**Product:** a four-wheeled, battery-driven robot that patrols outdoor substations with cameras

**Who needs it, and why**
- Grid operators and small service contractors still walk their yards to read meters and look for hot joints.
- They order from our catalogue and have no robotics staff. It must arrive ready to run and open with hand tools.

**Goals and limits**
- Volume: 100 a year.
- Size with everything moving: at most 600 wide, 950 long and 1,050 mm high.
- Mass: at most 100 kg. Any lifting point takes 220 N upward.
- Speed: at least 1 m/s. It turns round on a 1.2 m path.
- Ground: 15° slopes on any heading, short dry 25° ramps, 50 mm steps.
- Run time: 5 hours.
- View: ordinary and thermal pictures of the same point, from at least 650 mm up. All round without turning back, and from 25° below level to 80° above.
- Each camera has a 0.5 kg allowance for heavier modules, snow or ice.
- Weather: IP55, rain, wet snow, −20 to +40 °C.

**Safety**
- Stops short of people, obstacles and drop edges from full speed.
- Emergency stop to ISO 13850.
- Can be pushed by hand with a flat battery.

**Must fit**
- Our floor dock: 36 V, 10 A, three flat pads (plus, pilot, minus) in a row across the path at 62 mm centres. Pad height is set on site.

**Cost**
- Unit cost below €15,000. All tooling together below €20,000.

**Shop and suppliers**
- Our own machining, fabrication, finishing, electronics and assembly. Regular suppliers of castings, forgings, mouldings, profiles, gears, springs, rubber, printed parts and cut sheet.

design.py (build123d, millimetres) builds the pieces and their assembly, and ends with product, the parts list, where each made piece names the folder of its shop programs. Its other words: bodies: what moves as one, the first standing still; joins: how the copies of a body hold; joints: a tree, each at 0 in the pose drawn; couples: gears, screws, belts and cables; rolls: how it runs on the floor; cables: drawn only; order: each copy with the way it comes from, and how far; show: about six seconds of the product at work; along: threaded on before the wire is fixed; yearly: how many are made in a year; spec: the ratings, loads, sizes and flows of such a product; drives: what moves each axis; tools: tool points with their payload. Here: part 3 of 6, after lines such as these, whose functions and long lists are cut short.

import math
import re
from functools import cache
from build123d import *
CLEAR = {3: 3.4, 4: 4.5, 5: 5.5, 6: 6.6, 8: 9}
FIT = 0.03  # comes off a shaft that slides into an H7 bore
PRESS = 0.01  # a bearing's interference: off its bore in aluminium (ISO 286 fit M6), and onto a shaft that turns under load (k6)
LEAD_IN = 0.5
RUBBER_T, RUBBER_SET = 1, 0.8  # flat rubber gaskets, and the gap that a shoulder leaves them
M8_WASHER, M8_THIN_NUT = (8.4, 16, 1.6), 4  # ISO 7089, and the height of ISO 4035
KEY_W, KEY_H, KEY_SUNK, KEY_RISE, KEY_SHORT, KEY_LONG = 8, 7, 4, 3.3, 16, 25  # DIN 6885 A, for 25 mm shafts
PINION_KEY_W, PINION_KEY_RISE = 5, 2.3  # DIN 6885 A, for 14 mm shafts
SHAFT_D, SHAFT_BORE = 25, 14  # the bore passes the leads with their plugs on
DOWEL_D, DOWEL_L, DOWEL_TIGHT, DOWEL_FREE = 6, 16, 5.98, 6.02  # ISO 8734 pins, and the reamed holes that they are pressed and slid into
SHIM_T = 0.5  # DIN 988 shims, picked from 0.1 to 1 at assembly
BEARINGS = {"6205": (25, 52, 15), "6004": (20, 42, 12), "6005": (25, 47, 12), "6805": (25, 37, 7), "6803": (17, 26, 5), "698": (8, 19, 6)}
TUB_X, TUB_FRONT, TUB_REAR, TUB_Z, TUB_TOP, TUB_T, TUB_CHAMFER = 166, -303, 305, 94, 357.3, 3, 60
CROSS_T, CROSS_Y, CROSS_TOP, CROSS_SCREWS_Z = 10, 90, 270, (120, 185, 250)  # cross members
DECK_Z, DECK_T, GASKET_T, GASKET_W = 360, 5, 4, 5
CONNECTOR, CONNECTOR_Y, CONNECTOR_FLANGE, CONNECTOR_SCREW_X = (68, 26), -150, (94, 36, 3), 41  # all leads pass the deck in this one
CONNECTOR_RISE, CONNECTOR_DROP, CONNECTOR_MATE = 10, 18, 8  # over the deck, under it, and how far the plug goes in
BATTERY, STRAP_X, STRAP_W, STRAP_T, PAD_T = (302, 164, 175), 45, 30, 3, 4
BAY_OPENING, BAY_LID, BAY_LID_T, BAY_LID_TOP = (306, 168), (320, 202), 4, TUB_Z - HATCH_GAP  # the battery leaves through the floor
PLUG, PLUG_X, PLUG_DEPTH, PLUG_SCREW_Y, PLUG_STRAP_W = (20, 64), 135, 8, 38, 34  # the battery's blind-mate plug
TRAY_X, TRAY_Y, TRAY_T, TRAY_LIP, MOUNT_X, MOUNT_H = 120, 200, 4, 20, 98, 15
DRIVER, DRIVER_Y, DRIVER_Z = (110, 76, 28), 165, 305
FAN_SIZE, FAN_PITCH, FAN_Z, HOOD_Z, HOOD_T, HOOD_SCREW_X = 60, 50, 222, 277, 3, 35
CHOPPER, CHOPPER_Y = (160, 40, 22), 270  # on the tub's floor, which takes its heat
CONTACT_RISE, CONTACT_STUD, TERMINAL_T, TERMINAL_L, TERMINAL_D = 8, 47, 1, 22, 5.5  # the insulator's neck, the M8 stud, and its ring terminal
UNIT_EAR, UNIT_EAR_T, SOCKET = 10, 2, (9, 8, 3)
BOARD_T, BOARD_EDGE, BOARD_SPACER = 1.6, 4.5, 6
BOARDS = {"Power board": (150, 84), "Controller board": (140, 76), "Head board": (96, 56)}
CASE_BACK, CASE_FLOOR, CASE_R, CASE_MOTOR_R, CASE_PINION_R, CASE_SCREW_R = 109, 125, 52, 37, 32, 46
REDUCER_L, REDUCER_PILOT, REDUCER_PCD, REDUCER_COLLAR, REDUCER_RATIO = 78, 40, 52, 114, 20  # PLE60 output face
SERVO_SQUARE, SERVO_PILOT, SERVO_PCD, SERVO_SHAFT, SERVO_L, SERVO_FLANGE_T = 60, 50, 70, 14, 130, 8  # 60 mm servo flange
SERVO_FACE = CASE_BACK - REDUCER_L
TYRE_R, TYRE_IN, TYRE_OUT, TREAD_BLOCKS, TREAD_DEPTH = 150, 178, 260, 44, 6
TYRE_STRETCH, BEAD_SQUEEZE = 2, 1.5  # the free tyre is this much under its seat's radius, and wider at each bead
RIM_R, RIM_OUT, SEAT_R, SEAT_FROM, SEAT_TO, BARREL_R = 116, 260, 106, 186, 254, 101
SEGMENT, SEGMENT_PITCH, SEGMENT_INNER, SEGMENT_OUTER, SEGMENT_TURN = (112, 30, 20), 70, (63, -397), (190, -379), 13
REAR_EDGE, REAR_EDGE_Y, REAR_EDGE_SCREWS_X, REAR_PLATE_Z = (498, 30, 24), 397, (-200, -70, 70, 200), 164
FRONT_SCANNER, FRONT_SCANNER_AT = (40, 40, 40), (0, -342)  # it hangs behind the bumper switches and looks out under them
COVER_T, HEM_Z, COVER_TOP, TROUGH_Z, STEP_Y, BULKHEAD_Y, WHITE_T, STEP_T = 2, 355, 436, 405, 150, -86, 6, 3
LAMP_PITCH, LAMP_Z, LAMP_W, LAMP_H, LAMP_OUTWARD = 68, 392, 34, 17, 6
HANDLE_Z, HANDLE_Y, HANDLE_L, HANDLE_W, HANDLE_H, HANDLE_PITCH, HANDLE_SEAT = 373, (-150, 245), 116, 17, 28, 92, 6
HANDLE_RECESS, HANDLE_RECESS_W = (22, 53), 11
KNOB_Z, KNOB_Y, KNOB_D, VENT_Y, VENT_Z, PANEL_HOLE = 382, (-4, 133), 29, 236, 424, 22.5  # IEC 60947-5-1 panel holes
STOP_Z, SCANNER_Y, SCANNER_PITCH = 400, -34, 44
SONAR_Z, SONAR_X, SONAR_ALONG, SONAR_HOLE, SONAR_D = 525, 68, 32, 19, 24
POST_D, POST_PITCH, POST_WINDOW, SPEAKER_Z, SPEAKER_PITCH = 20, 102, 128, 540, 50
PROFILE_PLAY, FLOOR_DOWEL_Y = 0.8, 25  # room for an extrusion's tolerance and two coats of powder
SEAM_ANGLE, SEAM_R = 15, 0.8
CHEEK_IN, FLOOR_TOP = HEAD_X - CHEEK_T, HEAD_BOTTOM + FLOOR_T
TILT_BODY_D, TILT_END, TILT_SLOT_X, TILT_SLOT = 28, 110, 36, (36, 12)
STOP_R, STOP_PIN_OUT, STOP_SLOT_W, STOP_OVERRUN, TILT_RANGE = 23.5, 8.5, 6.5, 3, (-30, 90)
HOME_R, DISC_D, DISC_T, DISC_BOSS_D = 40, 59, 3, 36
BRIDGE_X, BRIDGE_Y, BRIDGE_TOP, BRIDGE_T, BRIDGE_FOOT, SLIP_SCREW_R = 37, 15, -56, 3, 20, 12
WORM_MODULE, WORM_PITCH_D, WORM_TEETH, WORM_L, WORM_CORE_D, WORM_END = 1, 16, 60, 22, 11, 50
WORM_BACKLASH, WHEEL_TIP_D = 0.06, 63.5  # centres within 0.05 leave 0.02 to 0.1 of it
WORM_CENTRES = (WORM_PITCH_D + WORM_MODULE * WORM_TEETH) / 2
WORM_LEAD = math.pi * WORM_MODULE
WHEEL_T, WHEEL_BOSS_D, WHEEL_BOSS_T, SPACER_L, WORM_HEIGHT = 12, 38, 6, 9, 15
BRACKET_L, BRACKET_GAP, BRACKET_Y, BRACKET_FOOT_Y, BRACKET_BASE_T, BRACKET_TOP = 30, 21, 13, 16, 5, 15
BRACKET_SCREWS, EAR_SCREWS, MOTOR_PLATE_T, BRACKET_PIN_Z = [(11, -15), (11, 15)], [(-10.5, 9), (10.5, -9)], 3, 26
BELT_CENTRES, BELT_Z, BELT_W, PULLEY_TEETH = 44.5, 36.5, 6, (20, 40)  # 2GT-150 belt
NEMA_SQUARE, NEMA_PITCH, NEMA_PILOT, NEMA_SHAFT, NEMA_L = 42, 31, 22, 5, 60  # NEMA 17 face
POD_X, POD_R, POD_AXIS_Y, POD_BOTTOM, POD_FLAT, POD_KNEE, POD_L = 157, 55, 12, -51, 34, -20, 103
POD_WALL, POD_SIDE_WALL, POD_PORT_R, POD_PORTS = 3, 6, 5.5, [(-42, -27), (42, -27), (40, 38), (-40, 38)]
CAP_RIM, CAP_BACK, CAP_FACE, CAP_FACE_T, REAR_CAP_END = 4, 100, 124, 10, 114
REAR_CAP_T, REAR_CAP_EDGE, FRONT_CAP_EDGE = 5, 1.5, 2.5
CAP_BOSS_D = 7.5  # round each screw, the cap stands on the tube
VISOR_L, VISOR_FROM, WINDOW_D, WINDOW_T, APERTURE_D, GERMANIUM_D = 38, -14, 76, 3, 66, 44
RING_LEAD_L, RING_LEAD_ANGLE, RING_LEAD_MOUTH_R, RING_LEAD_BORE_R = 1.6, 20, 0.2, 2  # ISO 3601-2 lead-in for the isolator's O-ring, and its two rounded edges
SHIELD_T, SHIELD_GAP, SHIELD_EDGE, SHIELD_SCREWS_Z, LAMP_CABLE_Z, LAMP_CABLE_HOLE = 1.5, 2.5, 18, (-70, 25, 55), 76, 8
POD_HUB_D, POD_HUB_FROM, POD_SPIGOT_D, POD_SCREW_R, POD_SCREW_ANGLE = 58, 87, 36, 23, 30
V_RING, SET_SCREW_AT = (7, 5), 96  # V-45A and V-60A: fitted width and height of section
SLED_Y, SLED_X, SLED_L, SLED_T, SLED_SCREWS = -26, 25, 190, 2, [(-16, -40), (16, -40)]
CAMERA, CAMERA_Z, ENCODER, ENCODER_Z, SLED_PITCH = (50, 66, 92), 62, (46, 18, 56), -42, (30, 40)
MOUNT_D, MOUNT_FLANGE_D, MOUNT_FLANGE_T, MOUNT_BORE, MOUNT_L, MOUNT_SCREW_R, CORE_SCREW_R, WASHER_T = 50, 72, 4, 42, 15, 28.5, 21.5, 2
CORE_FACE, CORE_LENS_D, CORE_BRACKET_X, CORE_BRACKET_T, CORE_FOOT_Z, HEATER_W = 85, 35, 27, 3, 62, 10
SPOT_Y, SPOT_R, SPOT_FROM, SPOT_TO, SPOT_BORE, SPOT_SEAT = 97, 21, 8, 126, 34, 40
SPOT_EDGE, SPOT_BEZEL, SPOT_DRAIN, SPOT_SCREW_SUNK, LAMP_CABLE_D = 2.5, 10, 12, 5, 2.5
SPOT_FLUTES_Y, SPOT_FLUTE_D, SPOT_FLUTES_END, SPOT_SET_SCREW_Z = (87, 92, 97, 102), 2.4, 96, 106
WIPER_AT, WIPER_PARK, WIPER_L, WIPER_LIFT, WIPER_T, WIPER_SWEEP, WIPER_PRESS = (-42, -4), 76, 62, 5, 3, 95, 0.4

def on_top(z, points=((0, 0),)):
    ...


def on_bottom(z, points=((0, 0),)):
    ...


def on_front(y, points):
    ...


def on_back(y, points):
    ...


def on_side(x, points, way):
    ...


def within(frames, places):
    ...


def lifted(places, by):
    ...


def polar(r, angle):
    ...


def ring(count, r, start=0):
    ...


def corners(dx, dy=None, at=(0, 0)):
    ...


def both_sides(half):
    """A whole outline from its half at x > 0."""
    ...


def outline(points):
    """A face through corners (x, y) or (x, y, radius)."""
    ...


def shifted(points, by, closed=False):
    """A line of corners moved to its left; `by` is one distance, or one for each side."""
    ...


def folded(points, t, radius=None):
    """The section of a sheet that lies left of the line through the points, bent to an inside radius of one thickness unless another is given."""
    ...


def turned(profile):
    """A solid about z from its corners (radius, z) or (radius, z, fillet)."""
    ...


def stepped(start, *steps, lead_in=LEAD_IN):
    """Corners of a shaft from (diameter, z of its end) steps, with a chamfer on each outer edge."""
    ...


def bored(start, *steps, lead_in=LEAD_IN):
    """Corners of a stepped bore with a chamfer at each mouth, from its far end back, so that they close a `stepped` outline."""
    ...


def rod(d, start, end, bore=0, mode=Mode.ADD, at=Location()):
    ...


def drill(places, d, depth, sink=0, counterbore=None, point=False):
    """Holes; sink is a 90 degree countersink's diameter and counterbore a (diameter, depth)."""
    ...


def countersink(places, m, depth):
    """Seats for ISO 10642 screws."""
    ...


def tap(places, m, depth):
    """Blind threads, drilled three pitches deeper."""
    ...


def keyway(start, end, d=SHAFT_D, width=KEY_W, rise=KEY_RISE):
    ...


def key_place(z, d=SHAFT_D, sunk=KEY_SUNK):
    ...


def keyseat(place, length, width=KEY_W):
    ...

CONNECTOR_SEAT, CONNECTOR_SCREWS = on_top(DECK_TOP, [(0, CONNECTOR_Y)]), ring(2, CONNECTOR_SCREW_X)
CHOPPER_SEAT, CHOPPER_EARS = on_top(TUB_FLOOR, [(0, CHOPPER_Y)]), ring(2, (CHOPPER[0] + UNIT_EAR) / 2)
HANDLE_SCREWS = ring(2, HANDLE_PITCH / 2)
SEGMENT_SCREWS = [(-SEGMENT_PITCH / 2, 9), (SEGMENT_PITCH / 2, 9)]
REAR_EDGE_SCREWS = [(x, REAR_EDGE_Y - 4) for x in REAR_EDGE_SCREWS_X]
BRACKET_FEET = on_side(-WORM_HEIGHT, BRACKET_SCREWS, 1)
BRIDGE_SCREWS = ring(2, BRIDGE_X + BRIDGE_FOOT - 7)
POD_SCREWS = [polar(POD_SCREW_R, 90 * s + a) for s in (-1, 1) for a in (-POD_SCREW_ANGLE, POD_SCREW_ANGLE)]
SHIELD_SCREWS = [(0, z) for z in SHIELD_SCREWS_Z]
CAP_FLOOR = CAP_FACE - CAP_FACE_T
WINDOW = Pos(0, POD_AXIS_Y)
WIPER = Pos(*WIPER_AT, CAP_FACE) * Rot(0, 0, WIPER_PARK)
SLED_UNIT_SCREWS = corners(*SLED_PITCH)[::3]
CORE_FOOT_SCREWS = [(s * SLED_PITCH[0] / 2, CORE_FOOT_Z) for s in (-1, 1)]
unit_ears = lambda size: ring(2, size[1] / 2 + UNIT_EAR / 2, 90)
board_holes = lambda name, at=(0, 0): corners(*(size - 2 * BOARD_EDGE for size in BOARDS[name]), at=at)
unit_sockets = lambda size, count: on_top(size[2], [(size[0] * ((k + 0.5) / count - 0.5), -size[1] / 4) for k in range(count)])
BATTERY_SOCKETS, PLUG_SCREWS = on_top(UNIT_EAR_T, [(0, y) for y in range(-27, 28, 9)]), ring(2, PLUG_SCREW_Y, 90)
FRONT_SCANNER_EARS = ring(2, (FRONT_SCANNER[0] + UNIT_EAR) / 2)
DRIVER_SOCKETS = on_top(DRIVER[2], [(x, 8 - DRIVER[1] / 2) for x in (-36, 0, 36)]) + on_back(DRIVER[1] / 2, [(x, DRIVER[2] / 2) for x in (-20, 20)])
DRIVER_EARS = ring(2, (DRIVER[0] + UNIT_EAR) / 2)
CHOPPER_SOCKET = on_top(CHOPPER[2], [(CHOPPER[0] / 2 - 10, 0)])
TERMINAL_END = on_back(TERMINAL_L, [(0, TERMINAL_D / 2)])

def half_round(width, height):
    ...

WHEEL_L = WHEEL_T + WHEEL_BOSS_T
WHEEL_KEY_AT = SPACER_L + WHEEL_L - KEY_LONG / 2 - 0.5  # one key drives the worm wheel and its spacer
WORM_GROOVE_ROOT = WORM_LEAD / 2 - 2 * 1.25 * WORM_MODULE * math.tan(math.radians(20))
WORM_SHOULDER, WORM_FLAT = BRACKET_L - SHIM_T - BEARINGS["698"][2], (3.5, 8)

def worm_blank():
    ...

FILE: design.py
def make_worm():
    """One start, right-handed; its 3.6 degree lead holds the head without power. It runs in tacky synthetic worm grease."""
    tip, root = WORM_PITCH_D / 2 + WORM_MODULE, WORM_PITCH_D / 2 - 1.25 * WORM_MODULE
    spread = WORM_GROOVE_ROOT / 2 + (tip + 0.2 - root) * math.tan(math.radians(20))
    groove = Plane.XZ * outline([(root, -WORM_GROOVE_ROOT / 2), (tip + 0.2, -spread), (tip + 0.2, spread), (root, WORM_GROOVE_ROOT / 2)])
    turn = Solid.sweep(groove, Wire([Edge.make_helix(WORM_LEAD, WORM_LEAD, root)]), is_frenet=True)
    with BuildPart() as worm:
        add(worm_blank())
        for k in range(-4, 4):
            add(Pos(0, 0, k * WORM_LEAD) * turn, mode=Mode.SUBTRACT, clean=False)
        with Locations((WORM_FLAT[0], 0, WORM_END)):  # flat for the pulley's set screw
            Box(2, WORM_CORE_D, WORM_FLAT[1], align=(Align.MIN, Align.CENTER, Align.MAX), mode=Mode.SUBTRACT)
    return worm.part


def make_wheel_spacer():
    """Keyed beside each worm wheel. One end of its only slot is the home mark, and on the tilt shaft the slot's ends meet the stop pin."""
    start, end = (limit + way * STOP_OVERRUN - 90 for limit, way in zip(TILT_RANGE, (-1, 1)))
    with BuildPart() as spacer:
        add(turned(stepped(0, (TILT_BODY_D, 1), (DISC_BOSS_D, SPACER_L - DISC_T), (DISC_D, SPACER_L), lead_in=0.3) + bored(0, (SHAFT_D, SPACER_L), lead_in=0.3)))
        keyway(0, SPACER_L)
        with BuildSketch(Plane.XY.offset(SPACER_L)):
            SlotArc(Edge.make_circle(STOP_R, start_angle=start, end_angle=end), STOP_SLOT_W)
        extrude(amount=-DISC_T, mode=Mode.SUBTRACT)
    return spacer.part


def make_worm_bracket():
    """Its flank is pushed against two pins and then screwed down. Their holes are reamed in one set-up with the bore that centres the wheel's shaft,
    and its own bore is taken from that flank, so the mesh needs no setting."""
    _, seat, wide = BEARINGS["698"]
    base = BRACKET_BASE_T - WORM_HEIGHT
    with BuildPart() as bracket:
        with BuildSketch():
            add(outline([(-WORM_HEIGHT, -BRACKET_Y), (BRACKET_TOP, -BRACKET_Y), (BRACKET_TOP, BRACKET_Y), (base, BRACKET_Y), (base, BRACKET_FOOT_Y), (-WORM_HEIGHT, BRACKET_FOOT_Y)]))
        extrude(amount=BRACKET_L, both=True)
        with Locations((base, 0, 0)):
            Box(2 * BRACKET_TOP, 4 * BRACKET_Y, 2 * BRACKET_GAP, align=(Align.MIN, Align.CENTER, Align.CENTER), mode=Mode.SUBTRACT)
        drill(on_top(BRACKET_L), seat - PRESS, BRACKET_L + BRACKET_GAP + wide, sink=seat + 2 * LEAD_IN)
        drill(on_top(BRACKET_L), seat - 4, 2 * BRACKET_L)
        drill(lifted(BRACKET_FEET, BRACKET_BASE_T), 5.8, BRACKET_BASE_T)
        tap(on_top(BRACKET_L, EAR_SCREWS), 3, 6)
    return bracket.part


def make_motor_plate():
    """Retains the worm's bearing, over a shim that leaves 0.02 of end play; its slots tension the belt."""
    half = [(0.5 - WORM_HEIGHT, BRACKET_Y + 2, 2), (BRACKET_TOP, BRACKET_Y + 2), (BRACKET_TOP + 6, NEMA_SQUARE / 2), (BELT_CENTRES + NEMA_SQUARE / 2 + 1, NEMA_SQUARE / 2, 3)]
    with BuildPart() as plate:
        with BuildSketch(Plane.XY.offset(BRACKET_L)):
            add(outline([(x, -y, *r) for x, y, *r in half] + half[::-1]))
            Circle(BEARINGS["698"][1] / 2 - 2, mode=Mode.SUBTRACT)
            with Locations((BELT_CENTRES, 0)):
                SlotCenterToCenter(2, NEMA_PILOT + 0.4, mode=Mode.SUBTRACT)
                with Locations(*corners(NEMA_PITCH)):
                    SlotCenterToCenter(2, CLEAR[3], mode=Mode.SUBTRACT)
        extrude(amount=MOTOR_PLATE_T)
        countersink(on_top(BRACKET_L + MOTOR_PLATE_T, EAR_SCREWS), 3, MOTOR_PLATE_T)
    return plate.part


def make_ring_bridge():
    """Turns the slip ring's case with the head."""
    half = [(BRIDGE_X, BRIDGE_TOP), (BRIDGE_X, FLOOR_TOP + BRIDGE_T), (BRIDGE_X + BRIDGE_FOOT, FLOOR_TOP + BRIDGE_T)]
    with BuildPart() as bridge:
        with BuildSketch(Plane.XZ):
            add(folded(half[::-1] + [(-x, z) for x, z in half], BRIDGE_T))
        extrude(amount=BRIDGE_Y, both=True)
        drill(on_top(BRIDGE_TOP), SHAFT_BORE, BRIDGE_T)
        drill(on_top(BRIDGE_TOP, ring(2, SLIP_SCREW_R)), 3, BRIDGE_T)
        drill(on_top(FLOOR_TOP + BRIDGE_T, BRIDGE_SCREWS), CLEAR[4], BRIDGE_T)
    return bridge.part


TILT_SHOULDER = SPACER_L + WHEEL_L + SHIM_T - CHEEK_IN  # the shim there leaves the shaft 0.05 of end play between the cheeks
POD_KEY_AT = (POD_HUB_FROM + TILT_END) / 2
TILT_KEY, POD_KEYS = key_place(WHEEL_KEY_AT - CHEEK_IN), [key_place(z) for z in (-POD_KEY_AT, POD_KEY_AT)]


def make_tilt_shaft():
    """Cables enter by the slot and leave at both ends."""
    with BuildPart() as shaft:
        add(turned(stepped(-TILT_END, (SHAFT_D - FIT, -POD_HUB_FROM), (SHAFT_D + PRESS / 2, TILT_SHOULDER), (TILT_BODY_D, CHEEK_IN), (SHAFT_D + PRESS / 2, POD_HUB_FROM),
                           (SHAFT_D - FIT, TILT_END)) + bored(-TILT_END, (SHAFT_BORE, TILT_END))))
        keyseat(TILT_KEY, KEY_LONG)
        for place in POD_KEYS:
            keyseat(place, KEY_SHORT)
        with BuildSketch(key_place(TILT_SLOT_X, 0, 0)):
            SlotOverall(*TILT_SLOT)
        extrude(amount=TILT_BODY_D, mode=Mode.SUBTRACT)
    return shaft.part


POD_HUB_FACE = POD_X - POD_R
POD_SET_SCREW = Pos(0, 0, SET_SCREW_AT) * Rot(0, -90, 0)

def make_pod_hub():
    """Bedded in sealant on its pod; a V-ring on its rim keeps rain from the key, the bore and the screw heads."""
    with BuildPart() as hub:
        end = POD_HUB_FACE + POD_SIDE_WALL
        add(turned(stepped(POD_HUB_FROM, (POD_HUB_D, POD_HUB_FACE), (POD_SPIGOT_D - FIT, end)) + bored(POD_HUB_FROM, (SHAFT_D, end))))
        keyway(POD_HUB_FROM, end)
        drill(on_bottom(POD_HUB_FROM, POD_SCREWS), CLEAR[5], POD_HUB_FACE - POD_HUB_FROM, counterbore=(9, 5))
        drill(lifted([POD_SET_SCREW], POD_HUB_D / 2), 5, POD_HUB_D / 2)
    return hub.part


# ---------------------------------------------------------------- Pods

def pod_outline(grow=0):
    """A round back over straight flanks and a chamfered belly."""
    belly, knee, back = shifted(both_sides([(POD_FLAT, POD_BOTTOM), (POD_R, POD_KNEE), (POD_R, POD_AXIS_Y + POD_R)]), -grow, closed=True)[:3]
    return outline(both_sides([(*belly, 7 + grow), (*knee, 20 + grow), (*back, POD_R + grow)]))


@cache
def pod_room():
    """The inside: thick flanks for the hub, a rib under the back, and four screw ports."""
    with BuildSketch() as room:
        add(pod_outline(-POD_WALL))
        with Locations((0, POD_AXIS_Y + POD_R - POD_SIDE_WALL)):
            Rectangle(2 * (POD_R - POD_SIDE_WALL), 3 * POD_R, align=(Align.CENTER, Align.MAX), mode=Mode.INTERSECT)
        with Locations(*(Pos(x, y) * Rot(0, 0, math.degrees(math.atan2(y - POD_AXIS_Y, x))) * Pos(10, 0) for x, y in POD_PORTS)):
            SlotCenterToCenter(20, 2 * POD_PORT_R, mode=Mode.SUBTRACT)
        offset(amount=-3.2)
        offset(amount=3.2)
    return room.sketch


def pod_section(port=3.3):
    with BuildSketch() as profile:
        add(pod_outline())
        add(pod_room(), mode=Mode.SUBTRACT)
        with Locations(*POD_PORTS):
            Circle(port / 2, mode=Mode.SUBTRACT)
    return profile.face()


PORT_MOUTHS, PORT_THREAD = on_top(POD_L, POD_PORTS) + on_bottom(-POD_L, POD_PORTS), 14


def pod_tube(side, lamp):
    with BuildPart() as tube:
        extrude(pod_section(), POD_L, both=True)
        drill(PORT_MOUTHS, 4, PORT_THREAD)
        drill(on_side(side * POD_R, [(0, 0)], side), POD_SPIGOT_D, POD_SIDE_WALL + 2)
        drill(on_side(side * POD_R, POD_SCREWS, side), 5, POD_SIDE_WALL + 2)
        drill(on_back(POD_AXIS_Y + POD_R, SHIELD_SCREWS), 4, POD_SIDE_WALL + 1)
        if lamp:
            drill(on_back(POD_AXIS_Y + POD_R, [(0, LAMP_CABLE_Z)]), LAMP_CABLE_HOLE, POD_SIDE_WALL + 1)
    return tube.part


def make_camera_tube():
    return pod_tube(1, lamp=True)


def make_thermal_tube():
    return pod_tube(-1, lamp=False)


def make_pod_gasket():
    with BuildPart() as gasket:
        extrude(pod_section(CAP_BOSS_D + 0.3), RUBBER_T, dir=(0, 0, 1))
    return gasket.part


def cap(face, floor):
    """A cap's body, with a socket for the tube and four screw seats. Its bosses pass the gasket and seat on the tube's end, metal on metal."""
    extrude(Pos(0, 0, CAP_BACK) * pod_outline(CAP_RIM), face - CAP_BACK)
    extrude(Pos(0, 0, CAP_BACK) * pod_outline(PROFILE_PLAY), POD_L + RUBBER_SET - CAP_BACK, mode=Mode.SUBTRACT)
    extrude(Pos(0, 0, CAP_BACK) * pod_room(), floor - CAP_BACK, mode=Mode.SUBTRACT)
    for place in on_top(POD_L, POD_PORTS):
        rod(CAP_BOSS_D, 0, RUBBER_SET, at=place)
    countersink(on_top(face, POD_PORTS), 4, face - CAP_BACK)


VISOR_SLANT = math.degrees(math.atan2(VISOR_L, POD_AXIS_Y + POD_R + CAP_RIM - VISOR_FROM))
window_seat = lambda glued: (WINDOW_D + 0.4, WINDOW_T + 0.1 * glued)


def ring_lead_in():
    """Half section of the thermal cap's mouth, which eases the isolator's O-ring from the seat's ledge into the aperture."""
    bore, ledge = APERTURE_D / 2, CAP_FACE - WINDOW_T
    mouth = bore + RING_LEAD_L * math.tan(math.radians(RING_LEAD_ANGLE))
    return [(0, CAP_FLOOR), (bore, CAP_FLOOR), (bore, ledge - RING_LEAD_L, RING_LEAD_BORE_R), (mouth, ledge, RING_LEAD_MOUTH_R), (WINDOW_D / 2, ledge), (0, CAP_FACE)]


def front_cap(wiper):
    with BuildPart() as front:
        with BuildSketch(Plane.XY.offset(CAP_FACE)):
            add(pod_outline(CAP_RIM))
            add(pod_outline(), mode=Mode.SUBTRACT)
        extrude(amount=VISOR_L + 1)
        split(bisect_by=Plane(Pos(0, VISOR_FROM, CAP_FACE) * Rot(VISOR_SLANT, 0, 0)), keep=Keep.BOTTOM)
        cap(CAP_FACE, CAP_FLOOR)
        chamfer(front.faces().sort_by(Axis.Z)[0].outer_wire().edges(), FRONT_CAP_EDGE)
        drill([WINDOW * Pos(0, 0, CAP_FACE)], APERTURE_D, CAP_FACE_T, counterbore=window_seat(wiper))
        tap(on_bottom(CAP_FLOOR, SLED_SCREWS), 3, 6)
        if wiper:
            drill([WIPER], 8, CAP_FACE_T)
        else:
            add(WINDOW * turned(ring_lead_in()), mode=Mode.SUBTRACT)
    return front.part


def make_camera_cap():
    return front_cap(wiper=True)


def make_thermal_cap():
    return front_cap(wiper=False)


def make_rear_cap():
    with BuildPart() as rear:
        cap(REAR_CAP_END, REAR_CAP_END - REAR_CAP_T)
        chamfer(rear.faces().sort_by(Axis.Z)[-1].outer_wire().edges(), REAR_CAP_EDGE)
        drill([WINDOW * Pos(0, 0, REAR_CAP_END)], 12, REAR_CAP_T)  # for the breather
    return rear.part


SHIELD_R = POD_R + SHIELD_GAP


def make_sun_shield():
    with BuildPart() as shield:
        with BuildSketch(WINDOW * Rot(0, 0, SHIELD_EDGE) * Rot(90, 0, 0)):
            with Locations((SHIELD_R + SHIELD_T / 2, 0)):
                Rectangle(SHIELD_T, 2 * CAP_BACK - 1)
        revolve(axis=Axis((0, POD_AXIS_Y, 0), (0, 0, 1)), revolution_arc=180 - 2 * SHIELD_EDGE)
        drill(on_back(POD_AXIS_Y + SHIELD_R + SHIELD_T, SHIELD_SCREWS), CLEAR[4], 2 * SHIELD_T)
        drill(on_back(POD_AXIS_Y + SHIELD_R + SHIELD_T, [(0, LAMP_CABLE_Z)]), LAMP_CABLE_HOLE, 2 * SHIELD_T)
    return shield.part


def make_sled():
    """Screwed to the front cap, it carries what lies in the pod."""
    with BuildPart() as sled:
        with BuildSketch(Plane.YZ):
            add(folded([(SLED_Y, CAP_FLOOR - SLED_L), (SLED_Y, CAP_FLOOR), (SLED_SCREWS[0][1] - 5, CAP_FLOOR)], SLED_T))
        extrude(amount=SLED_X, both=True)
        drill(on_top(CAP_FLOOR, SLED_SCREWS), CLEAR[3], SLED_T)
        drill(within(on_back(SLED_Y, [(0, CAMERA_Z), (0, ENCODER_Z)]), on_top(0, SLED_UNIT_SCREWS)) + on_back(SLED_Y, CORE_FOOT_SCREWS), CLEAR[3], SLED_T)
    return sled.part


def make_core_bracket():
    """Stands on the sled and carries the thermal core, which touches nothing that is heated."""
    face = CORE_FACE + CORE_BRACKET_T
    with BuildPart() as bracket:
        with BuildSketch(Plane.YZ):
            add(folded([(POD_AXIS_Y + CORE_BRACKET_X, face), (SLED_Y, face), (SLED_Y, CORE_FOOT_Z - 8)], CORE_BRACKET_T))
        extrude(amount=CORE_BRACKET_X, both=True)
        drill([WINDOW * Pos(0, 0, face)], CORE_LENS_D + 0.3, CORE_BRACKET_T)
        drill(within([WINDOW], on_top(face, ring(2, CORE_SCREW_R))) + on_front(SLED_Y, CORE_FOOT_SCREWS), 3, CORE_BRACKET_T)
    return bracket.part


GERMANIUM_Z, GERMANIUM_OD, GERMANIUM_T, WINDOW_GLAND = CAP_FACE - 6.5, 50.8, 3, (48, 1.15)  # a stock 2 inch window
WINDOW_PAD_T, WINDOW_PAD_SET, ISOLATOR_BACK = 2, 1.6, CAP_FLOOR + 0.1
ISOLATOR_GROOVE, MOUNT_NOSE = (CAP_FLOOR + 2.5, CAP_FLOOR + 4.5, APERTURE_D - 2.3), GERMANIUM_Z - WINDOW_PAD_SET


def make_isolator():
    """The dark ring round the germanium window; it keeps the heater's warmth from the shell. It ends short of the cap's floor, so that its screws clamp the cap."""
    with BuildPart() as isolator:
        add(turned(stepped(ISOLATOR_BACK, (APERTURE_D - 0.1, CAP_FACE - WINDOW_T), (WINDOW_D, CAP_FACE), lead_in=0.3)
                   + bored(ISOLATOR_BACK, (GERMANIUM_OD + 0.2, GERMANIUM_Z + GERMANIUM_T), (GERMANIUM_D, CAP_FACE), lead_in=0.3)))
        rod(WINDOW_GLAND[0], GERMANIUM_Z, GERMANIUM_Z + GERMANIUM_T + WINDOW_GLAND[1], mode=Mode.SUBTRACT)
        rod(WINDOW_D, *ISOLATOR_GROOVE, Mode.SUBTRACT)
        tap(on_bottom(ISOLATOR_BACK, ring(3, MOUNT_SCREW_R, 90)), 3, 6.8)
    return isolator.part


def make_window_pad():
    """Heat-conducting silicone, 50 Shore A. Pressed by 13 to 27 % at the limits of the stack, it always holds the window on its ledge against the O-ring."""
    with BuildPart() as pad:
        with BuildSketch(Plane.XY.offset(GERMANIUM_Z)):
            Circle(MOUNT_D / 2)
            Circle(MOUNT_BORE / 2, mode=Mode.SUBTRACT)
        extrude(amount=-WINDOW_PAD_T)
    return pad.part


def make_isolator_washer():
    """Faced to its thickness."""
    with BuildPart() as washer:
        with BuildSketch(Plane.XY.offset(CAP_FLOOR)):
            Circle(MOUNT_FLANGE_D / 2)
            Circle(GERMANIUM_OD / 2 + 0.2, mode=Mode.SUBTRACT)
            with PolarLocations(MOUNT_SCREW_R, 3, 90):
                Circle(CLEAR[3] / 2, mode=Mode.SUBTRACT)
        extrude(amount=-WASHER_T)
    return washer.part


MOUNT_FLANGE = CAP_FLOOR - WASHER_T - MOUNT_FLANGE_T
MOUNT_BACK = MOUNT_FLANGE - MOUNT_L


def make_thermal_mount():
    """Presses the window through its pad, and leads the band heater's warmth to it; 3.5 of air lie between it and the lens."""
    with BuildPart() as mount:
        add(turned(stepped(MOUNT_BACK, (MOUNT_D, MOUNT_FLANGE), (MOUNT_FLANGE_D, CAP_FLOOR - WASHER_T), (GERMANIUM_OD, MOUNT_NOSE))
                   + bored(MOUNT_BACK, (MOUNT_BORE, MOUNT_NOSE))))
        drill(on_bottom(MOUNT_FLANGE, ring(3, MOUNT_SCREW_R, 90)), CLEAR[3], MOUNT_FLANGE_T)
    return mount.part


SPOT_SET_SCREW = on_side(SPOT_R, [(SPOT_Y, SPOT_SET_SCREW_Z)], 1)


def make_lamp_housing():
    """Its screws pass through solid plastic behind the lead's room, which is open only downward and drains onto the sun shield."""
    body = outline(both_sides([(SPOT_R - 7, POD_AXIS_Y + POD_R), (SPOT_R, SPOT_Y - 14, 6), (SPOT_R, SPOT_Y + SPOT_R, 16)]))
    with BuildPart() as housing:
        extrude(Pos(0, 0, SPOT_FROM) * body, SPOT_TO - SPOT_FROM)
        fillet(housing.edges().group_by(Axis.Z)[-1], SPOT_EDGE)
        with BuildSketch(Plane.XY.offset(SPOT_TO - SPOT_BEZEL)):  # the bezel's seam
            offset(body, 1)
            offset(body, -SEAM_R, mode=Mode.SUBTRACT)
        extrude(amount=-1, mode=Mode.SUBTRACT)
        with BuildSketch(Plane.XY.offset(SPOT_FROM)):  # flutes along both flanks
            with Locations(*((s * SPOT_R, y) for s in (-1, 1) for y in SPOT_FLUTES_Y)):
                Circle(SPOT_FLUTE_D / 2)
        extrude(amount=SPOT_FLUTES_END - SPOT_FROM, mode=Mode.SUBTRACT)
        rod(2 * (SHIELD_R + SHIELD_T), SPOT_FROM, SPOT_TO, mode=Mode.SUBTRACT, at=WINDOW)
        drill(on_top(SPOT_TO, [(0, SPOT_Y)]), SPOT_BORE, SPOT_SEAT)
        drill(on_top(SPOT_TO, [(0, SPOT_Y - 4)]), 22, SPOT_TO - LAMP_CABLE_Z + SPOT_DRAIN / 2 - 1)
        drill(on_back(SPOT_Y - 4, [(0, LAMP_CABLE_Z)]), SPOT_DRAIN, SPOT_Y - POD_R)
        drill(on_back(SPOT_Y + SPOT_R, SHIELD_SCREWS[1:]), CLEAR[4], SPOT_Y + SPOT_R - POD_R, counterbore=(8, SPOT_SCREW_SUNK))
        drill(SPOT_SET_SCREW, 2.5, SPOT_R)
    return housing.part


def make_wiper_arm():
    """It parks at the glass's rim, and wipes 29 mm past the lens's axis."""
    with BuildPart() as arm:
        with BuildSketch(Plane.XY.offset(WIPER_LIFT)):
            add(outline([(-7, -7.5, 6), (WIPER_L, -2.5, 2), (WIPER_L, 2.5, 2), (-7, 7.5, 6)]))
            with BuildSketch(mode=Mode.SUBTRACT):  # flat that takes the drive's torque
                Circle(2.1)
                with Locations((1.6, 0)):
                    Rectangle(5, 5, align=(Align.MAX, Align.CENTER), mode=Mode.INTERSECT)
        extrude(amount=WIPER_T)
    return arm.part


def board(name):
    with BuildPart() as bare:
        with BuildSketch():
            RectangleRounded(*BOARDS[name], 2)
            with Locations(*board_holes(name)):
                Circle(1.6, mode=Mode.SUBTRACT)
        extrude(amount=BOARD_T)
    return bare.part


def make_power_board():
    return board("Power board")


def make_controller_board():
    return board("Controller board")


def make_head_board():
    return board("Head board")


# ---------------------------------------------------------------- Bought parts, to their catalogue sizes

# Fans, switches, buttons, sprung contacts and the scanner are one piece each, without their moving parts
# How far each reaches from its seat to its lead
SWITCH_L, STOP_L, BUTTON_L, ANTENNA_STUD, SONAR_L, LAMP_L, DROP_SENSOR_L, SCANNER_GLAND, SPEAKER_L = 28, 30, 13, 14, 18, 7, 18, 10, 24
HEAD_SOCKET_L, HEAD_SOCKET_STUB, SLIP_RING_D, SLIP_RING_STUB, ENCODER_COVER_D, WIPER_MOTOR_L, CORE_L = 22, 8, 16, 12, 36, 52, 35
RING_SOCKET_D, RING_SOCKET_L, RING_PLUG_D, SOCKET_BUSH_L = 12, 24, 8, 14
SERVICE_L, DROP_NOSE, SERVO_PLUG_L, HOME_SENSOR, WIPER_TIP = 20, 12, 8, (26, 10, 5), WIPER_LIFT + WIPER_T + 3


def make_tyre():
    """Flat-free, with four rows of tread blocks; bore and beads are drawn at their free sizes."""
    middle, half = (TYRE_IN + TYRE_OUT) / 2, (TYRE_OUT - TYRE_IN) / 2
    root = TYRE_R - TREAD_DEPTH
    side = lambda s, seat: [(SEAT_R - TYRE_STRETCH, seat), (RIM_R + 0.5, seat), (RIM_R + 2, middle + s * half, 1),
                            (TYRE_R - 16, middle + s * half, 30), (TYRE_R - 2, middle + s * (half - 4), 9)]
    ribs = [p for z in (-15, 0, 15) for p in ((TYRE_R, middle + z - 1.5), (root + 1, middle + z - 1.5), (root + 1, middle + z + 1.5), (TYRE_R, middle + z + 1.5))]
    with BuildPart() as tyre:
        add(turned(side(-1, SEAT_FROM - BEAD_SQUEEZE) + [(TYRE_R, middle - 22)] + ribs + [(TYRE_R, middle + 22)] + side(1, SEAT_TO + BEAD_SQUEEZE)[::-1]))
        notches = []
        for s in (-1, 1):
            section = outline([(root, middle + s * 0.5), (root, middle + s * 22), (root - 9, middle + s * (half + 1)),
                               (TYRE_R + 1, middle + s * (half + 1)), (TYRE_R + 1, middle + s * 0.5)])
            notch = Solid.extrude(Plane.XZ.offset(-3.5) * section, (0, -7, 0))
            notches += [Rot(0, 0, 360 * (k + s / 4) / TREAD_BLOCKS) * notch for k in range(TREAD_BLOCKS)]
        add(notches, mode=Mode.SUBTRACT)
    return tyre.part


def make_handle():
    with BuildPart() as handle:
        with BuildSketch(Plane.XZ):
            with BuildLine():
                outer = ThreePointArc((-HANDLE_L / 2, HANDLE_SEAT / 2), (0, HANDLE_H), (HANDLE_L / 2, HANDLE_SEAT / 2))
                inner = ThreePointArc((HANDLE_PITCH / 2 - 9, 0), (0, HANDLE_H - 9), (9 - HANDLE_PITCH / 2, 0))
                Polyline(outer @ 1, (HANDLE_L / 2, 0), inner @ 0)
                Polyline(inner @ 1, (-HANDLE_L / 2, 0), outer @ 0)
            make_face()
        extrude(amount=HANDLE_W / 2, both=True)
        fillet(handle.edges().filter_by(GeomType.CIRCLE), 2)
        near, far = HANDLE_RECESS
        for s in (-1, 1):  # a long recess over each screw
            recess = [(near, HANDLE_H), (near, HANDLE_H - 7), (HANDLE_PITCH / 2 - 7, HANDLE_SEAT), (far, HANDLE_SEAT), (far, HANDLE_H)]
            extrude(Plane.XZ * outline([(s * x, z) for x, z in recess]), HANDLE_RECESS_W / 2, both=True, mode=Mode.SUBTRACT)
        drill(on_top(HANDLE_SEAT, HANDLE_SCREWS), CLEAR[5], HANDLE_SEAT)
    return handle.part


@cache
def fastener(standard):
    """A screw or nut from its designation."""
    kind, d, length = re.fullmatch(r"(\w+) M?([\d.]+)(?:x([\d.]+))?", standard).groups()
    d, length = float(d), float(length or 0)
    flats = {3: 5.5, 4: 7, 8: 13, 12: 18}.get(d)
    shank = [(0, -length), (0.39 * d, -length), (d / 2, 0.11 * d - length)]
    with BuildPart() as part:
        if kind == "ISO4762":
            top, head = d, {3: 5.5, 4: 7, 5: 8.5, 6: 10, 8: 13}[d] / 2
            add(turned([*shank, (d / 2, 0), (head, 0), (head, 0.9 * d), (head - 0.08 * d, d), (0, d)]))
        elif kind == "TAPPING":
            top = 0.83 * d
            add(turned([(0, -length), (0.1 * d, -length), (d / 2, 0.8 * d - length), (d / 2, 0), (0.95 * d, 0), (0.95 * d, 0.48 * d), (0.62 * d, top), (0, top)]))
        elif kind == "ISO7380":
            top, head = 0.55 * d, {6: 10.5, 8: 14}.get(d, 1.9 * d) / 2
            add(turned([*shank, (d / 2, 0), (head, 0), (head, 0.2 * d, 0.1 * d), (0.4 * d, top), (0, top)]))
        elif kind == "ISO10642":
            top = 0
            add(turned([*shank, (d / 2, -0.62 * d), (1.12 * d, 0), (0, 0)]))
        elif kind == "ISO4026":
            top = 0
            add(turned([*shank, (d / 2, 0), (0, 0)]))
        elif kind == "ISO4017":
            add(turned([*shank, (d / 2, 0), (0, 0)]))
            with BuildSketch():
                RegularPolygon(flats / 2, 6, major_radius=False)
            extrude(amount={8: 5.3}[d])
        elif kind == "CLINCH":
            add(turned([(d / 2, -0.9), (3.2, -0.9), (3.2, 0), (4.35, 0), (4.35, 2), (d / 2, 2)]))
        else:
            high = {"ISO10511": {4: 3.2, 8: 6.8}.get(d), "ISO4035": d / 2, "DIN1587": 2.4}[kind]
            with BuildSketch():
                RegularPolygon(flats / 2, 6, major_radius=False)
            extrude(amount=high)
            if kind == "ISO10511":
                rod(flats - 0.4, high, {4: 5, 8: 9.2}[d])
            if kind == "DIN1587":
                add(turned([(0, high), (2.6, high), (2.6, 6, 2.4), (0, 6)]))
            rod(d, 0, 3.6 if kind == "DIN1587" else 10, mode=Mode.SUBTRACT)
        if kind in ("ISO4762", "ISO7380", "TAPPING", "ISO10642", "ISO4026"):
            with BuildSketch(Plane.XY.offset(top)):
                RegularPolygon({"ISO4762": 0.4, "ISO4026": 0.25}.get(kind, 0.3) * d, 6, major_radius=False)
            extrude(amount=-0.4 * d, mode=Mode.SUBTRACT)
    return part.part


def lathed(*profiles):
    with BuildPart() as part:
        add([turned(profile) for profile in profiles])
    return part.part


def sleeve(bore, outside, length, start=0):
    return lathed([(bore / 2, start), (outside / 2, start), (outside / 2, start + length), (bore / 2, start + length)])


def bearing_ring(size, inner):
    bore, outside, wide = BEARINGS[size]
    race = bore + 0.32 * (outside - bore)
    return sleeve(bore, race, wide) if inner else sleeve(race + 0.6, outside, wide)


def lip_seal(shaft, seat, wide):
    return lathed([(seat / 2, 0), (seat / 2, wide), (shaft / 2 + 1, wide), (shaft / 2, wide / 2 - 0.5), (shaft / 2, wide / 2 - 1.5), (shaft / 2 + 2, 1.5),
                   (shaft / 2 + 2.5, wide - 1.5), (seat / 2 - 1.5, wide - 1.5), (seat / 2 - 1.5, 0)])


def v_ring(hub):
    """Stretched on from a free bore that is 4 smaller; it is drawn a little into its hub, and its lip into the face that it runs on."""
    r, (wide, high) = hub / 2, V_RING
    return lathed([(r - 0.7, wide), (r - 0.7, 2.7), (r + high - 1, -0.4), (r + high, 0.2), (r + 2, 2.8), (r + high, 2.8), (r + high - 1, wide)])


def o_ring(bore, cord):
    with BuildPart() as part:
        Torus((bore + cord) / 2, cord / 2)
    return part.part


def circlip(bore, outside, t):
    with BuildPart() as clip:
        with BuildSketch():
            Circle(outside / 2)
            Circle(bore / 2, mode=Mode.SUBTRACT)
            Rectangle(outside, bore / 7, align=(Align.MAX, Align.CENTER), mode=Mode.SUBTRACT)
        extrude(amount=t)
    return clip.part


def parallel_key(width, height, length):
    with BuildPart() as key:
        with BuildSketch():
            SlotOverall(length, width)
        extrude(amount=height)
    return key.part


def grommet(hole, bore, t):
    """Its membrane, which is pierced for each cable and closes round it, is drawn as one opening"""
    return lathed([(bore / 2, 2), (hole / 2 + 1.5, 2, 1), (hole / 2 + 1.5, 0), (hole / 2, 0), (hole / 2, -t), (hole / 2 + 0.8, -t), (hole / 2, -t - 2), (bore / 2, -t - 2)])


def slab(size, start=0, corner=3, at=(0, 0)):
    with BuildSketch(Plane.XY.offset(start)) as plan:
        with Locations(at):
            RectangleRounded(size[0], size[1], corner)
    extrude(plan.sketch, size[2])


def sockets(places):
    """Plug sockets, each with a key rib."""
    with Locations(*places):
        Box(*SOCKET, align=(Align.CENTER, Align.CENTER, Align.MIN))
        with Locations((SOCKET[0] / 2, 0)):
            Box(2, 2, SOCKET[2], align=(Align.CENTER, Align.CENTER, Align.MIN))


def boxed_unit(size, count, fins=False):
    """An enclosure on a foot with two ears, and a row of sockets on its top."""
    long, wide, high = size
    with BuildPart() as unit:
        slab(size)
        slab((min(long, 30), wide + 2 * UNIT_EAR, UNIT_EAR_T))
        if fins:
            with Locations(*((x, wide / 4, high) for x in range(10 - long // 2, long // 2 - 9, 8))):
                Box(4, wide / 2 + 2, 12, mode=Mode.SUBTRACT)
        sockets(unit_sockets(size, count))
        drill(on_top(UNIT_EAR_T, unit_ears(size)), CLEAR[4], UNIT_EAR_T)
    return unit.part


def make_servo_driver():
    with BuildPart() as driver:
        slab(DRIVER)
        slab((DRIVER[0] + 2 * UNIT_EAR, 40, UNIT_EAR_T))
        sockets(DRIVER_SOCKETS)
        drill(on_top(UNIT_EAR_T, DRIVER_EARS), CLEAR[4], UNIT_EAR_T)
    return driver.part


def make_chopper():
    with BuildPart() as chopper:
        slab(CHOPPER)
        slab((CHOPPER[0] + 2 * UNIT_EAR, CHOPPER[1], UNIT_EAR_T))
        with Locations(*((x, 0, CHOPPER[2]) for x in range(10 - CHOPPER[0] // 2, CHOPPER[0] // 2 - 20, 8))):
            Box(4, CHOPPER[1], 12, mode=Mode.SUBTRACT)
        sockets(CHOPPER_SOCKET)
        drill(on_top(UNIT_EAR_T, CHOPPER_EARS), CLEAR[4], UNIT_EAR_T)
    return chopper.part


PLUG_NOSE = (CONNECTOR[0] - 6, CONNECTOR[1] - 6)


def make_deck_socket():
    """Its flange has a moulded seal, and the cover's leads are potted into its top."""
    with BuildPart() as socket:
        slab((*CONNECTOR, DECK_T + CONNECTOR_RISE), -DECK_T)
        slab(CONNECTOR_FLANGE)
        with BuildSketch(Plane.XY.offset(-DECK_T)):
            RectangleRounded(*PLUG_NOSE, 3)
        extrude(amount=CONNECTOR_MATE, mode=Mode.SUBTRACT)
        drill(on_top(CONNECTOR_FLANGE[2], CONNECTOR_SCREWS), CLEAR[4], CONNECTOR_FLANGE[2])
    return socket.part


def make_deck_plug():
    """Drawn a little into the socket, whose seal and contacts grip it; its key and locking lever are not drawn"""
    with BuildPart() as plug:
        slab((PLUG_NOSE[0] + 2 * PRESS, PLUG_NOSE[1] + 2 * PRESS, CONNECTOR_MATE - 0.5), -DECK_T)
        chamfer(plug.faces().sort_by(Axis.Z)[-1].edges(), 1)
        slab((*CONNECTOR, CONNECTOR_DROP), -DECK_T - CONNECTOR_DROP)
    return plug.part


def make_battery():
    with BuildPart() as battery:
        slab(BATTERY, corner=8)
        fillet(battery.faces().sort_by(Axis.Z)[-1].edges(), 3)
        with BuildSketch(Plane.XY.offset(BATTERY[2])):  # its socket
            with Locations((PLUG_X, 0)):
                RectangleRounded(PLUG[0] + 0.1, PLUG[1] + 0.1, 3)
        extrude(amount=-PLUG_DEPTH, mode=Mode.SUBTRACT)
    return battery.part


def make_battery_plug():
    """Its insert floats by 2 and has guide pins, which are not drawn"""
    reach = CROSS_TOP + STRAP_T - BAY_LID_TOP - BATTERY[2] + PLUG_DEPTH
    with BuildPart() as plug:
        slab((*PLUG, reach), -reach)
        chamfer(plug.faces().sort_by(Axis.Z)[0].edges(), 2)
        slab((PLUG[0] + 6, 2 * PLUG_SCREW_Y + 10, UNIT_EAR_T))
        sockets(BATTERY_SOCKETS)
        drill(on_top(UNIT_EAR_T, PLUG_SCREWS), CLEAR[4], UNIT_EAR_T)
    return plug.part


def make_tray_mount():
    return lathed([(0, -8), (2.5, -8), (2.5, 0), (10, 0), (10, 2), (8.5, MOUNT_H / 2, 10), (10, MOUNT_H - 2), (10, MOUNT_H), (2.5, MOUNT_H), (2.5, MOUNT_H - 7), (0, MOUNT_H - 7)])


def make_fan():
    with BuildPart() as fan:
        slab((FAN_SIZE, FAN_SIZE, 20), corner=4)
        rod(FAN_SIZE - 3, 0, 20, 28, Mode.SUBTRACT)
        with Locations(*(Rot(0, 0, a) * Pos(21, 0, 10) * Rot(50, 0, 0) for a in range(0, 360, 72))):
            Box(17, 16, 1.5)
        drill(on_bottom(0, corners(FAN_PITCH)), 4, 20)
    return fan.part


def make_contact_pin():
    return lathed([(0, -10), (3, -10, 2.5), (3, -3), (7, -3), (7, 0), (4, 0), (4, CONTACT_STUD), (0, CONTACT_STUD)])


def make_ring_terminal():
    """Crimped on its lead, and clamped between two nuts, so that no plastic bears the joint's pressure."""
    with BuildPart() as terminal:
        with BuildSketch():
            Circle(7)
            Rectangle(TERMINAL_D, TERMINAL_L - 8, align=(Align.CENTER, Align.MIN))
            Circle(M8_WASHER[0] / 2, mode=Mode.SUBTRACT)
        extrude(amount=TERMINAL_T)
        rod(TERMINAL_D + 0.2, -10, 0, at=TERMINAL_END[0])
    return terminal.part


def make_segment():
    with BuildPart() as segment:
        slab(SEGMENT, -SEGMENT[2], 2)
        chamfer(segment.edges().filter_by(Axis.X).group_by(Axis.Y)[0].sort_by(Axis.Z)[-1], 1.5)
        drill(on_top(0, SEGMENT_SCREWS), 4, 8)
    return segment.part


def make_rear_edge():
    long, deep, high = REAR_EDGE
    with BuildPart() as edge:
        with BuildSketch(Plane.YZ):
            with Locations((0, -high / 2)):
                RectangleRounded(deep, high, 2)
            with Locations((3, -high / 2 - 3)):
                RectangleRounded(14, 10, 3, mode=Mode.SUBTRACT)
        extrude(amount=long / 2, both=True)
        drill(on_top(0, [(x, y - REAR_EDGE_Y) for x, y in REAR_EDGE_SCREWS]), 4, 7)
    return edge.part


def make_sonar_sleeve():
    """Drawn at its free size: sensor and hole press its wall by a quarter, and a barb opens behind the panel."""
    r = SONAR_HOLE / 2
    return lathed([(8.25, 2), (SONAR_D / 2, 2, 1), (SONAR_D / 2, 0), (r + 0.1, 0), (r + 0.1, -TUB_T), (r + 0.6, -TUB_T), (r - 0.3, -9), (8.25, -9)])


def make_cover_lamp():
    with BuildPart() as lamp:
        extrude(Pos(0, 0.1, -COVER_T) * half_round(LAMP_W - 0.4, LAMP_H - 0.3), 0.8)
        slab((LAMP_W + 5, LAMP_H + 5, LAMP_L), -COVER_T - LAMP_L, at=(0, LAMP_H / 2))
    return lamp.part


def panel_device(head, depth):
    """Its head's corners, on an M22 barrel."""
    return lathed([(0, -depth), (11, -depth), (11, 0), *head, (0, head[-1][1])])


def make_capped_button():
    return panel_device([(KNOB_D / 2, 0), (KNOB_D / 2, 4), (KNOB_D / 2 - 2, 4), (KNOB_D / 2 - 2, 6), (KNOB_D / 2 - 0.5, 6), (KNOB_D / 2 - 0.5, 12, 1.5), (10, 12), (9, 10.5)], BUTTON_L)


def make_stop_button():
    return panel_device([(15, 0), (15, 9), (10, 9), (10, 15), (20, 15), (20, 22, 3), (8, 25)], STOP_L)


def make_antenna():
    return lathed([(0, -ANTENNA_STUD), (6, -ANTENNA_STUD), (6, 0), (15, 0), (13, 24, 8), (0, 24)])


def make_service_socket():
    """With its screw cap on."""
    return panel_device([(14, 0), (14, 3), (12, 3), (12, 5), (14, 5), (14, 16, 2)], SERVICE_L)


def make_main_switch():
    with BuildPart() as switch:
        add(panel_device([(20, 0), (20, 5), (11, 7), (11, 12)], SWITCH_L))
        slab((10, 44, 12), 12)
    return switch.part


def make_scanner():
    with BuildPart() as scanner:
        slab((60, 60, 50), corner=6)
        add(turned([(0, 50), (26, 50), (28, 78), (29, 78), (29, 86, 4), (0, 86)]))
        rod(14, -SCANNER_GLAND, 0)
        drill(on_bottom(0, corners(SCANNER_PITCH)), 4, 8)
    return scanner.part


def make_front_scanner():
    """Its beam sweeps at 130 above the ground."""
    long, wide, high = FRONT_SCANNER
    with BuildPart() as scanner:
        slab((long, wide, 22), corner=6)
        slab((long + 2 * UNIT_EAR, 14, UNIT_EAR_T))
        add(turned([(0, 22), (18, 22), (17, high, 2), (0, high)]))
        rod(9, -SCANNER_GLAND, 0)
        drill(on_top(UNIT_EAR_T, FRONT_SCANNER_EARS), CLEAR[4], UNIT_EAR_T)
    return scanner.part


def make_speaker():
    with BuildPart() as speaker:
        slab((60, 60, 5), corner=5)
        add(turned([(0, 5), (27, 5), (17, 14), (17, SPEAKER_L), (0, SPEAKER_L)]))
        add(turned([(0, 0), (25, 0), (10, 10), (0, 8)]), mode=Mode.SUBTRACT)
        drill(on_bottom(0, corners(SPEAKER_PITCH)), 4, 5)
    return speaker.part

SERVO_SCREWS, REDUCER_SCREWS = ring(4, SERVO_PCD / 2, 45), ring(4, REDUCER_PCD / 2)
SERVO_BACK, SERVO_PLUGS = SERVO_FACE - SERVO_L, (SERVO_FACE - 62, SERVO_FACE - 92)
PINION_KEY, REDUCER_END, CARRIER = key_place(REDUCER_COLLAR + 15.5, SERVO_SHAFT, 3), CASE_BACK + 35, (SERVO_FACE + 35, CASE_BACK - 15)


CLAMP_SCREW = on_back(3.5, [(10.3, SERVO_FACE + 12)])[0]


def make_reducer():
    with BuildPart() as case:
        slab((SERVO_SQUARE, SERVO_SQUARE, 28), SERVO_FACE, 6)
        add(turned([(0, SERVO_FACE + 28), *stepped(SERVO_FACE + 28, (SERVO_SQUARE, CASE_BACK), (REDUCER_PILOT - FIT, CASE_BACK + 3)), (0, CASE_BACK + 3)]))
        add(turned([(0, CASE_BACK + 3), *bored(SERVO_FACE, (SERVO_PILOT, SERVO_FACE + 3.5), (32, CARRIER[0] - 0.5),
                                              (44, CARRIER[1] + 0.05), (17.1, CASE_BACK + 3)), (0, SERVO_FACE)]), mode=Mode.SUBTRACT)
        drill(lifted([CLAMP_SCREW], SERVO_SQUARE / 2), 6.5, SERVO_SQUARE / 2)
        drill(on_top(CASE_BACK, REDUCER_SCREWS) + on_bottom(SERVO_FACE, SERVO_SCREWS), 5, 12)
    return case.part


def make_reducer_output():
    with BuildPart() as shaft:
        add(turned([(0, CARRIER[0]), *stepped(CARRIER[0], (43, CARRIER[1]), (17, REDUCER_COLLAR), (SERVO_SHAFT - 0.02, REDUCER_END)), (0, REDUCER_END)]))
        keyseat(PINION_KEY, KEY_LONG, PINION_KEY_W)
        drill(on_top(REDUCER_END), 5, 14)
    return shaft.part


def make_reducer_input():
    """A slit collar that a screw draws shut on the motor's shaft."""
    with BuildPart() as collar:
        rod(28, SERVO_FACE + 6, CARRIER[0] - 0.3)
        rod(SERVO_SHAFT, SERVO_FACE, SERVO_FACE + 31, mode=Mode.SUBTRACT)
        with Locations((0, 0, SERVO_FACE)):
            Box(15, 1, 31, align=(Align.MIN, Align.CENTER, Align.MIN), mode=Mode.SUBTRACT)
        drill([CLAMP_SCREW], 3, 14)
        drill(lifted([CLAMP_SCREW], 10), CLEAR[3], 13.5, counterbore=(5.8, 10))
    return collar.part


def make_servo_motor():
    """Flange, stator, brake and encoder cover, with a power and an encoder socket."""
    with BuildPart() as motor:
        slab((SERVO_SQUARE, SERVO_SQUARE, SERVO_L - 24), SERVO_BACK + 24, 6)
        rod(56, SERVO_BACK, SERVO_BACK + 24)
        rod(SERVO_PILOT - FIT, SERVO_FACE, SERVO_FACE + 3)
        with Locations(*(Rot(0, 0, a) * Pos(SERVO_PCD / 2 + 5, 0, SERVO_FACE - SERVO_FLANGE_T) for a in range(45, 360, 90))):
            Box(22, 14, SERVO_L, align=(Align.CENTER, Align.CENTER, Align.MAX), mode=Mode.SUBTRACT)
        for place in on_side(SERVO_SQUARE / 2, [(0, z) for z in SERVO_PLUGS], 1):
            rod(15, 0, SERVO_PLUG_L, at=place)
        rod(SERVO_SHAFT + 0.1, SERVO_BACK + 8, SERVO_FACE + 3, mode=Mode.SUBTRACT)
        rod(33, SERVO_FACE - 65, SERVO_FACE - 15, mode=Mode.SUBTRACT)
        drill(on_top(SERVO_FACE, SERVO_SCREWS), CLEAR[5], SERVO_FLANGE_T)
    return motor.part


def make_servo_rotor():
    return lathed([(0, SERVO_BACK + 9), *stepped(SERVO_BACK + 9, (SERVO_SHAFT, SERVO_FACE - 64.95), (32, SERVO_FACE - 15.05), (SERVO_SHAFT, SERVO_FACE + 30)), (0, SERVO_FACE + 30)])


def make_stepper():
    with BuildPart() as stepper:
        with BuildSketch():
            Rectangle(NEMA_SQUARE, NEMA_SQUARE)
            chamfer(vertices(), 4)
        extrude(amount=12 - NEMA_L)
        rod(ENCODER_COVER_D, -NEMA_L, 12 - NEMA_L)
        rod(NEMA_PILOT, 0, 2)
        rod(NEMA_SHAFT + 0.1, 4 - NEMA_L, 2, mode=Mode.SUBTRACT)
        rod(23, -40, -8, mode=Mode.SUBTRACT)
        drill(on_top(0, corners(NEMA_PITCH)), 3, 4.5)
    return stepper.part


def make_stepper_rotor():
    with BuildPart() as rotor:
        add(turned([(0, 5 - NEMA_L), *stepped(5 - NEMA_L, (NEMA_SHAFT, -39.95), (22, -8.05), (NEMA_SHAFT, 21), lead_in=0.3), (0, 21)]))
        with Locations((NEMA_SHAFT / 2 - 0.5, 0, 21)):
            Box(2, NEMA_SHAFT, 15, align=(Align.MIN, Align.CENTER, Align.MAX), mode=Mode.SUBTRACT)
    return rotor.part


PULLEY_R = [teeth / math.pi - 0.25 for teeth in PULLEY_TEETH]
PULLEY_SCREW_Z = BELT_Z + BELT_W + 4.5


def pulley(r, bore, boss):
    start, end = BELT_Z - 0.5, BELT_Z + BELT_W + 0.5
    with BuildPart() as part:
        add(turned([(bore / 2, start - 1), (r + 1.6, start - 1), (r + 1.6, start), (r, start), (r, end), (r + 1.6, end),
                    (r + 1.6, end + 1), (boss / 2, end + 1), (boss / 2, WORM_END), (bore / 2, WORM_END)]))
        drill(on_side(boss / 2, [(0, PULLEY_SCREW_Z)], 1), 3, boss / 2)
    return part.part


def make_belt():
    def loop(grow):
        slant = math.degrees(math.acos((PULLEY_R[1] - PULLEY_R[0]) / BELT_CENTRES))
        big = [Vector(polar(PULLEY_R[1] + grow, a)) for a in (slant, 180, -slant)]
        small = [Vector(polar(PULLEY_R[0] + grow, a)) + (BELT_CENTRES, 0) for a in (-slant, 0, slant)]
        return Face(Wire([Edge.make_three_point_arc(*big), Edge.make_line(big[2], small[0]), Edge.make_three_point_arc(*small), Edge.make_line(small[2], big[0])]))

    with BuildPart() as belt:
        with BuildSketch(Plane.XY.offset(BELT_Z)):
            add(loop(1))
            add(loop(0), mode=Mode.SUBTRACT)
        extrude(amount=BELT_W)
    return belt.part


def throat_section(z):
    """The worm wheel's teeth at this height from its middle plane: what a hob of the worm's shape leaves as the two roll together."""
    pitch, worm_r = WORM_MODULE * WORM_TEETH / 2, WORM_PITCH_D / 2
    hob = [worm_r + WORM_MODULE * k / 20 for k in range(-25, 26)]
    reach = lambda r: WORM_CENTRES - math.sqrt(r * r - z * z)
    root, tip = reach(hob[-1]) + 0.01, min(reach(worm_r - WORM_MODULE), WHEEL_TIP_D / 2)

    def flank(at, side):
        angles = []
        for r in (r for r in hob if reach(r) < at):
            along = side * (WORM_LEAD / 4 + WORM_BACKLASH / 2 + (worm_r - r) * math.tan(math.radians(20))) + WORM_LEAD * math.asin(z / r) / math.tau
            turn = math.acos(reach(r) / at)
            angles += [way * (turn - at * math.sin(turn) / pitch) + along / pitch for way in (-1, 1)]
        return at, math.degrees(side * max(side * angle for angle in angles))

    radii = [root, 0.6 * root + 0.4 * tip, 0.3 * root + 0.7 * tip, tip]
    gap = [flank(r, -1) for r in reversed(radii)] + [flank(r, 1) for r in radii]
    return Wire.make_polygon([(*polar(r, angle + 360 * (k + 0.5) / WORM_TEETH), WHEEL_T / 2 + z) for k in range(WORM_TEETH) for r, angle in gap])


def make_worm_wheel():
    """Throated, so that each tooth bears along a line: about 225 N/mm2 at 8 N m."""
    with BuildPart() as wheel:
        add(Solid.make_loft([throat_section(WHEEL_T * k / 4) for k in range(-2, 3)]), clean=False)
        add(turned([(0, WHEEL_T), (WHEEL_BOSS_D / 2, WHEEL_T), (WHEEL_BOSS_D / 2, WHEEL_L), (0, WHEEL_L)]), clean=False)
        add(turned([(0, WHEEL_L), *bored(0, (SHAFT_D, WHEEL_L)), (0, 0)]), mode=Mode.SUBTRACT, clean=False)
        keyway(0, WHEEL_L)
    return wheel.part


def make_dowel():
    return lathed([(0, 0), *stepped(0, (DOWEL_D + PRESS, DOWEL_L)), (0, DOWEL_L)])


def make_locknut():
    with BuildPart() as nut:
        add(turned([(SHAFT_D / 2, 0), (16, 0), (19, 2), (19, 7), (SHAFT_D / 2, 7)]))
        with PolarLocations(19, 4):
            Box(4, 5, 14, mode=Mode.SUBTRACT)
    return nut.part


def make_slip_ring():
    with BuildPart() as case:
        slab((2 * SLIP_SCREW_R + 8, 18, 2), corner=6)
        rod(SLIP_RING_D, 0, 24)
        rod(8.1, 0, 20, mode=Mode.SUBTRACT)
        drill(on_top(2, ring(2, SLIP_SCREW_R)), CLEAR[3], 2)
    return case.part


def make_slip_ring_rotor():
    """It ends in a keyed plug, drawn a little into the socket whose seal and contacts grip it."""
    r = RING_PLUG_D / 2
    return lathed([(0, -SLIP_RING_STUB), (r - LEAD_IN, -SLIP_RING_STUB), (r + PRESS, LEAD_IN - SLIP_RING_STUB), (r + PRESS, -0.05), (r, -0.05), (r, 19.95), (0, 19.95)])
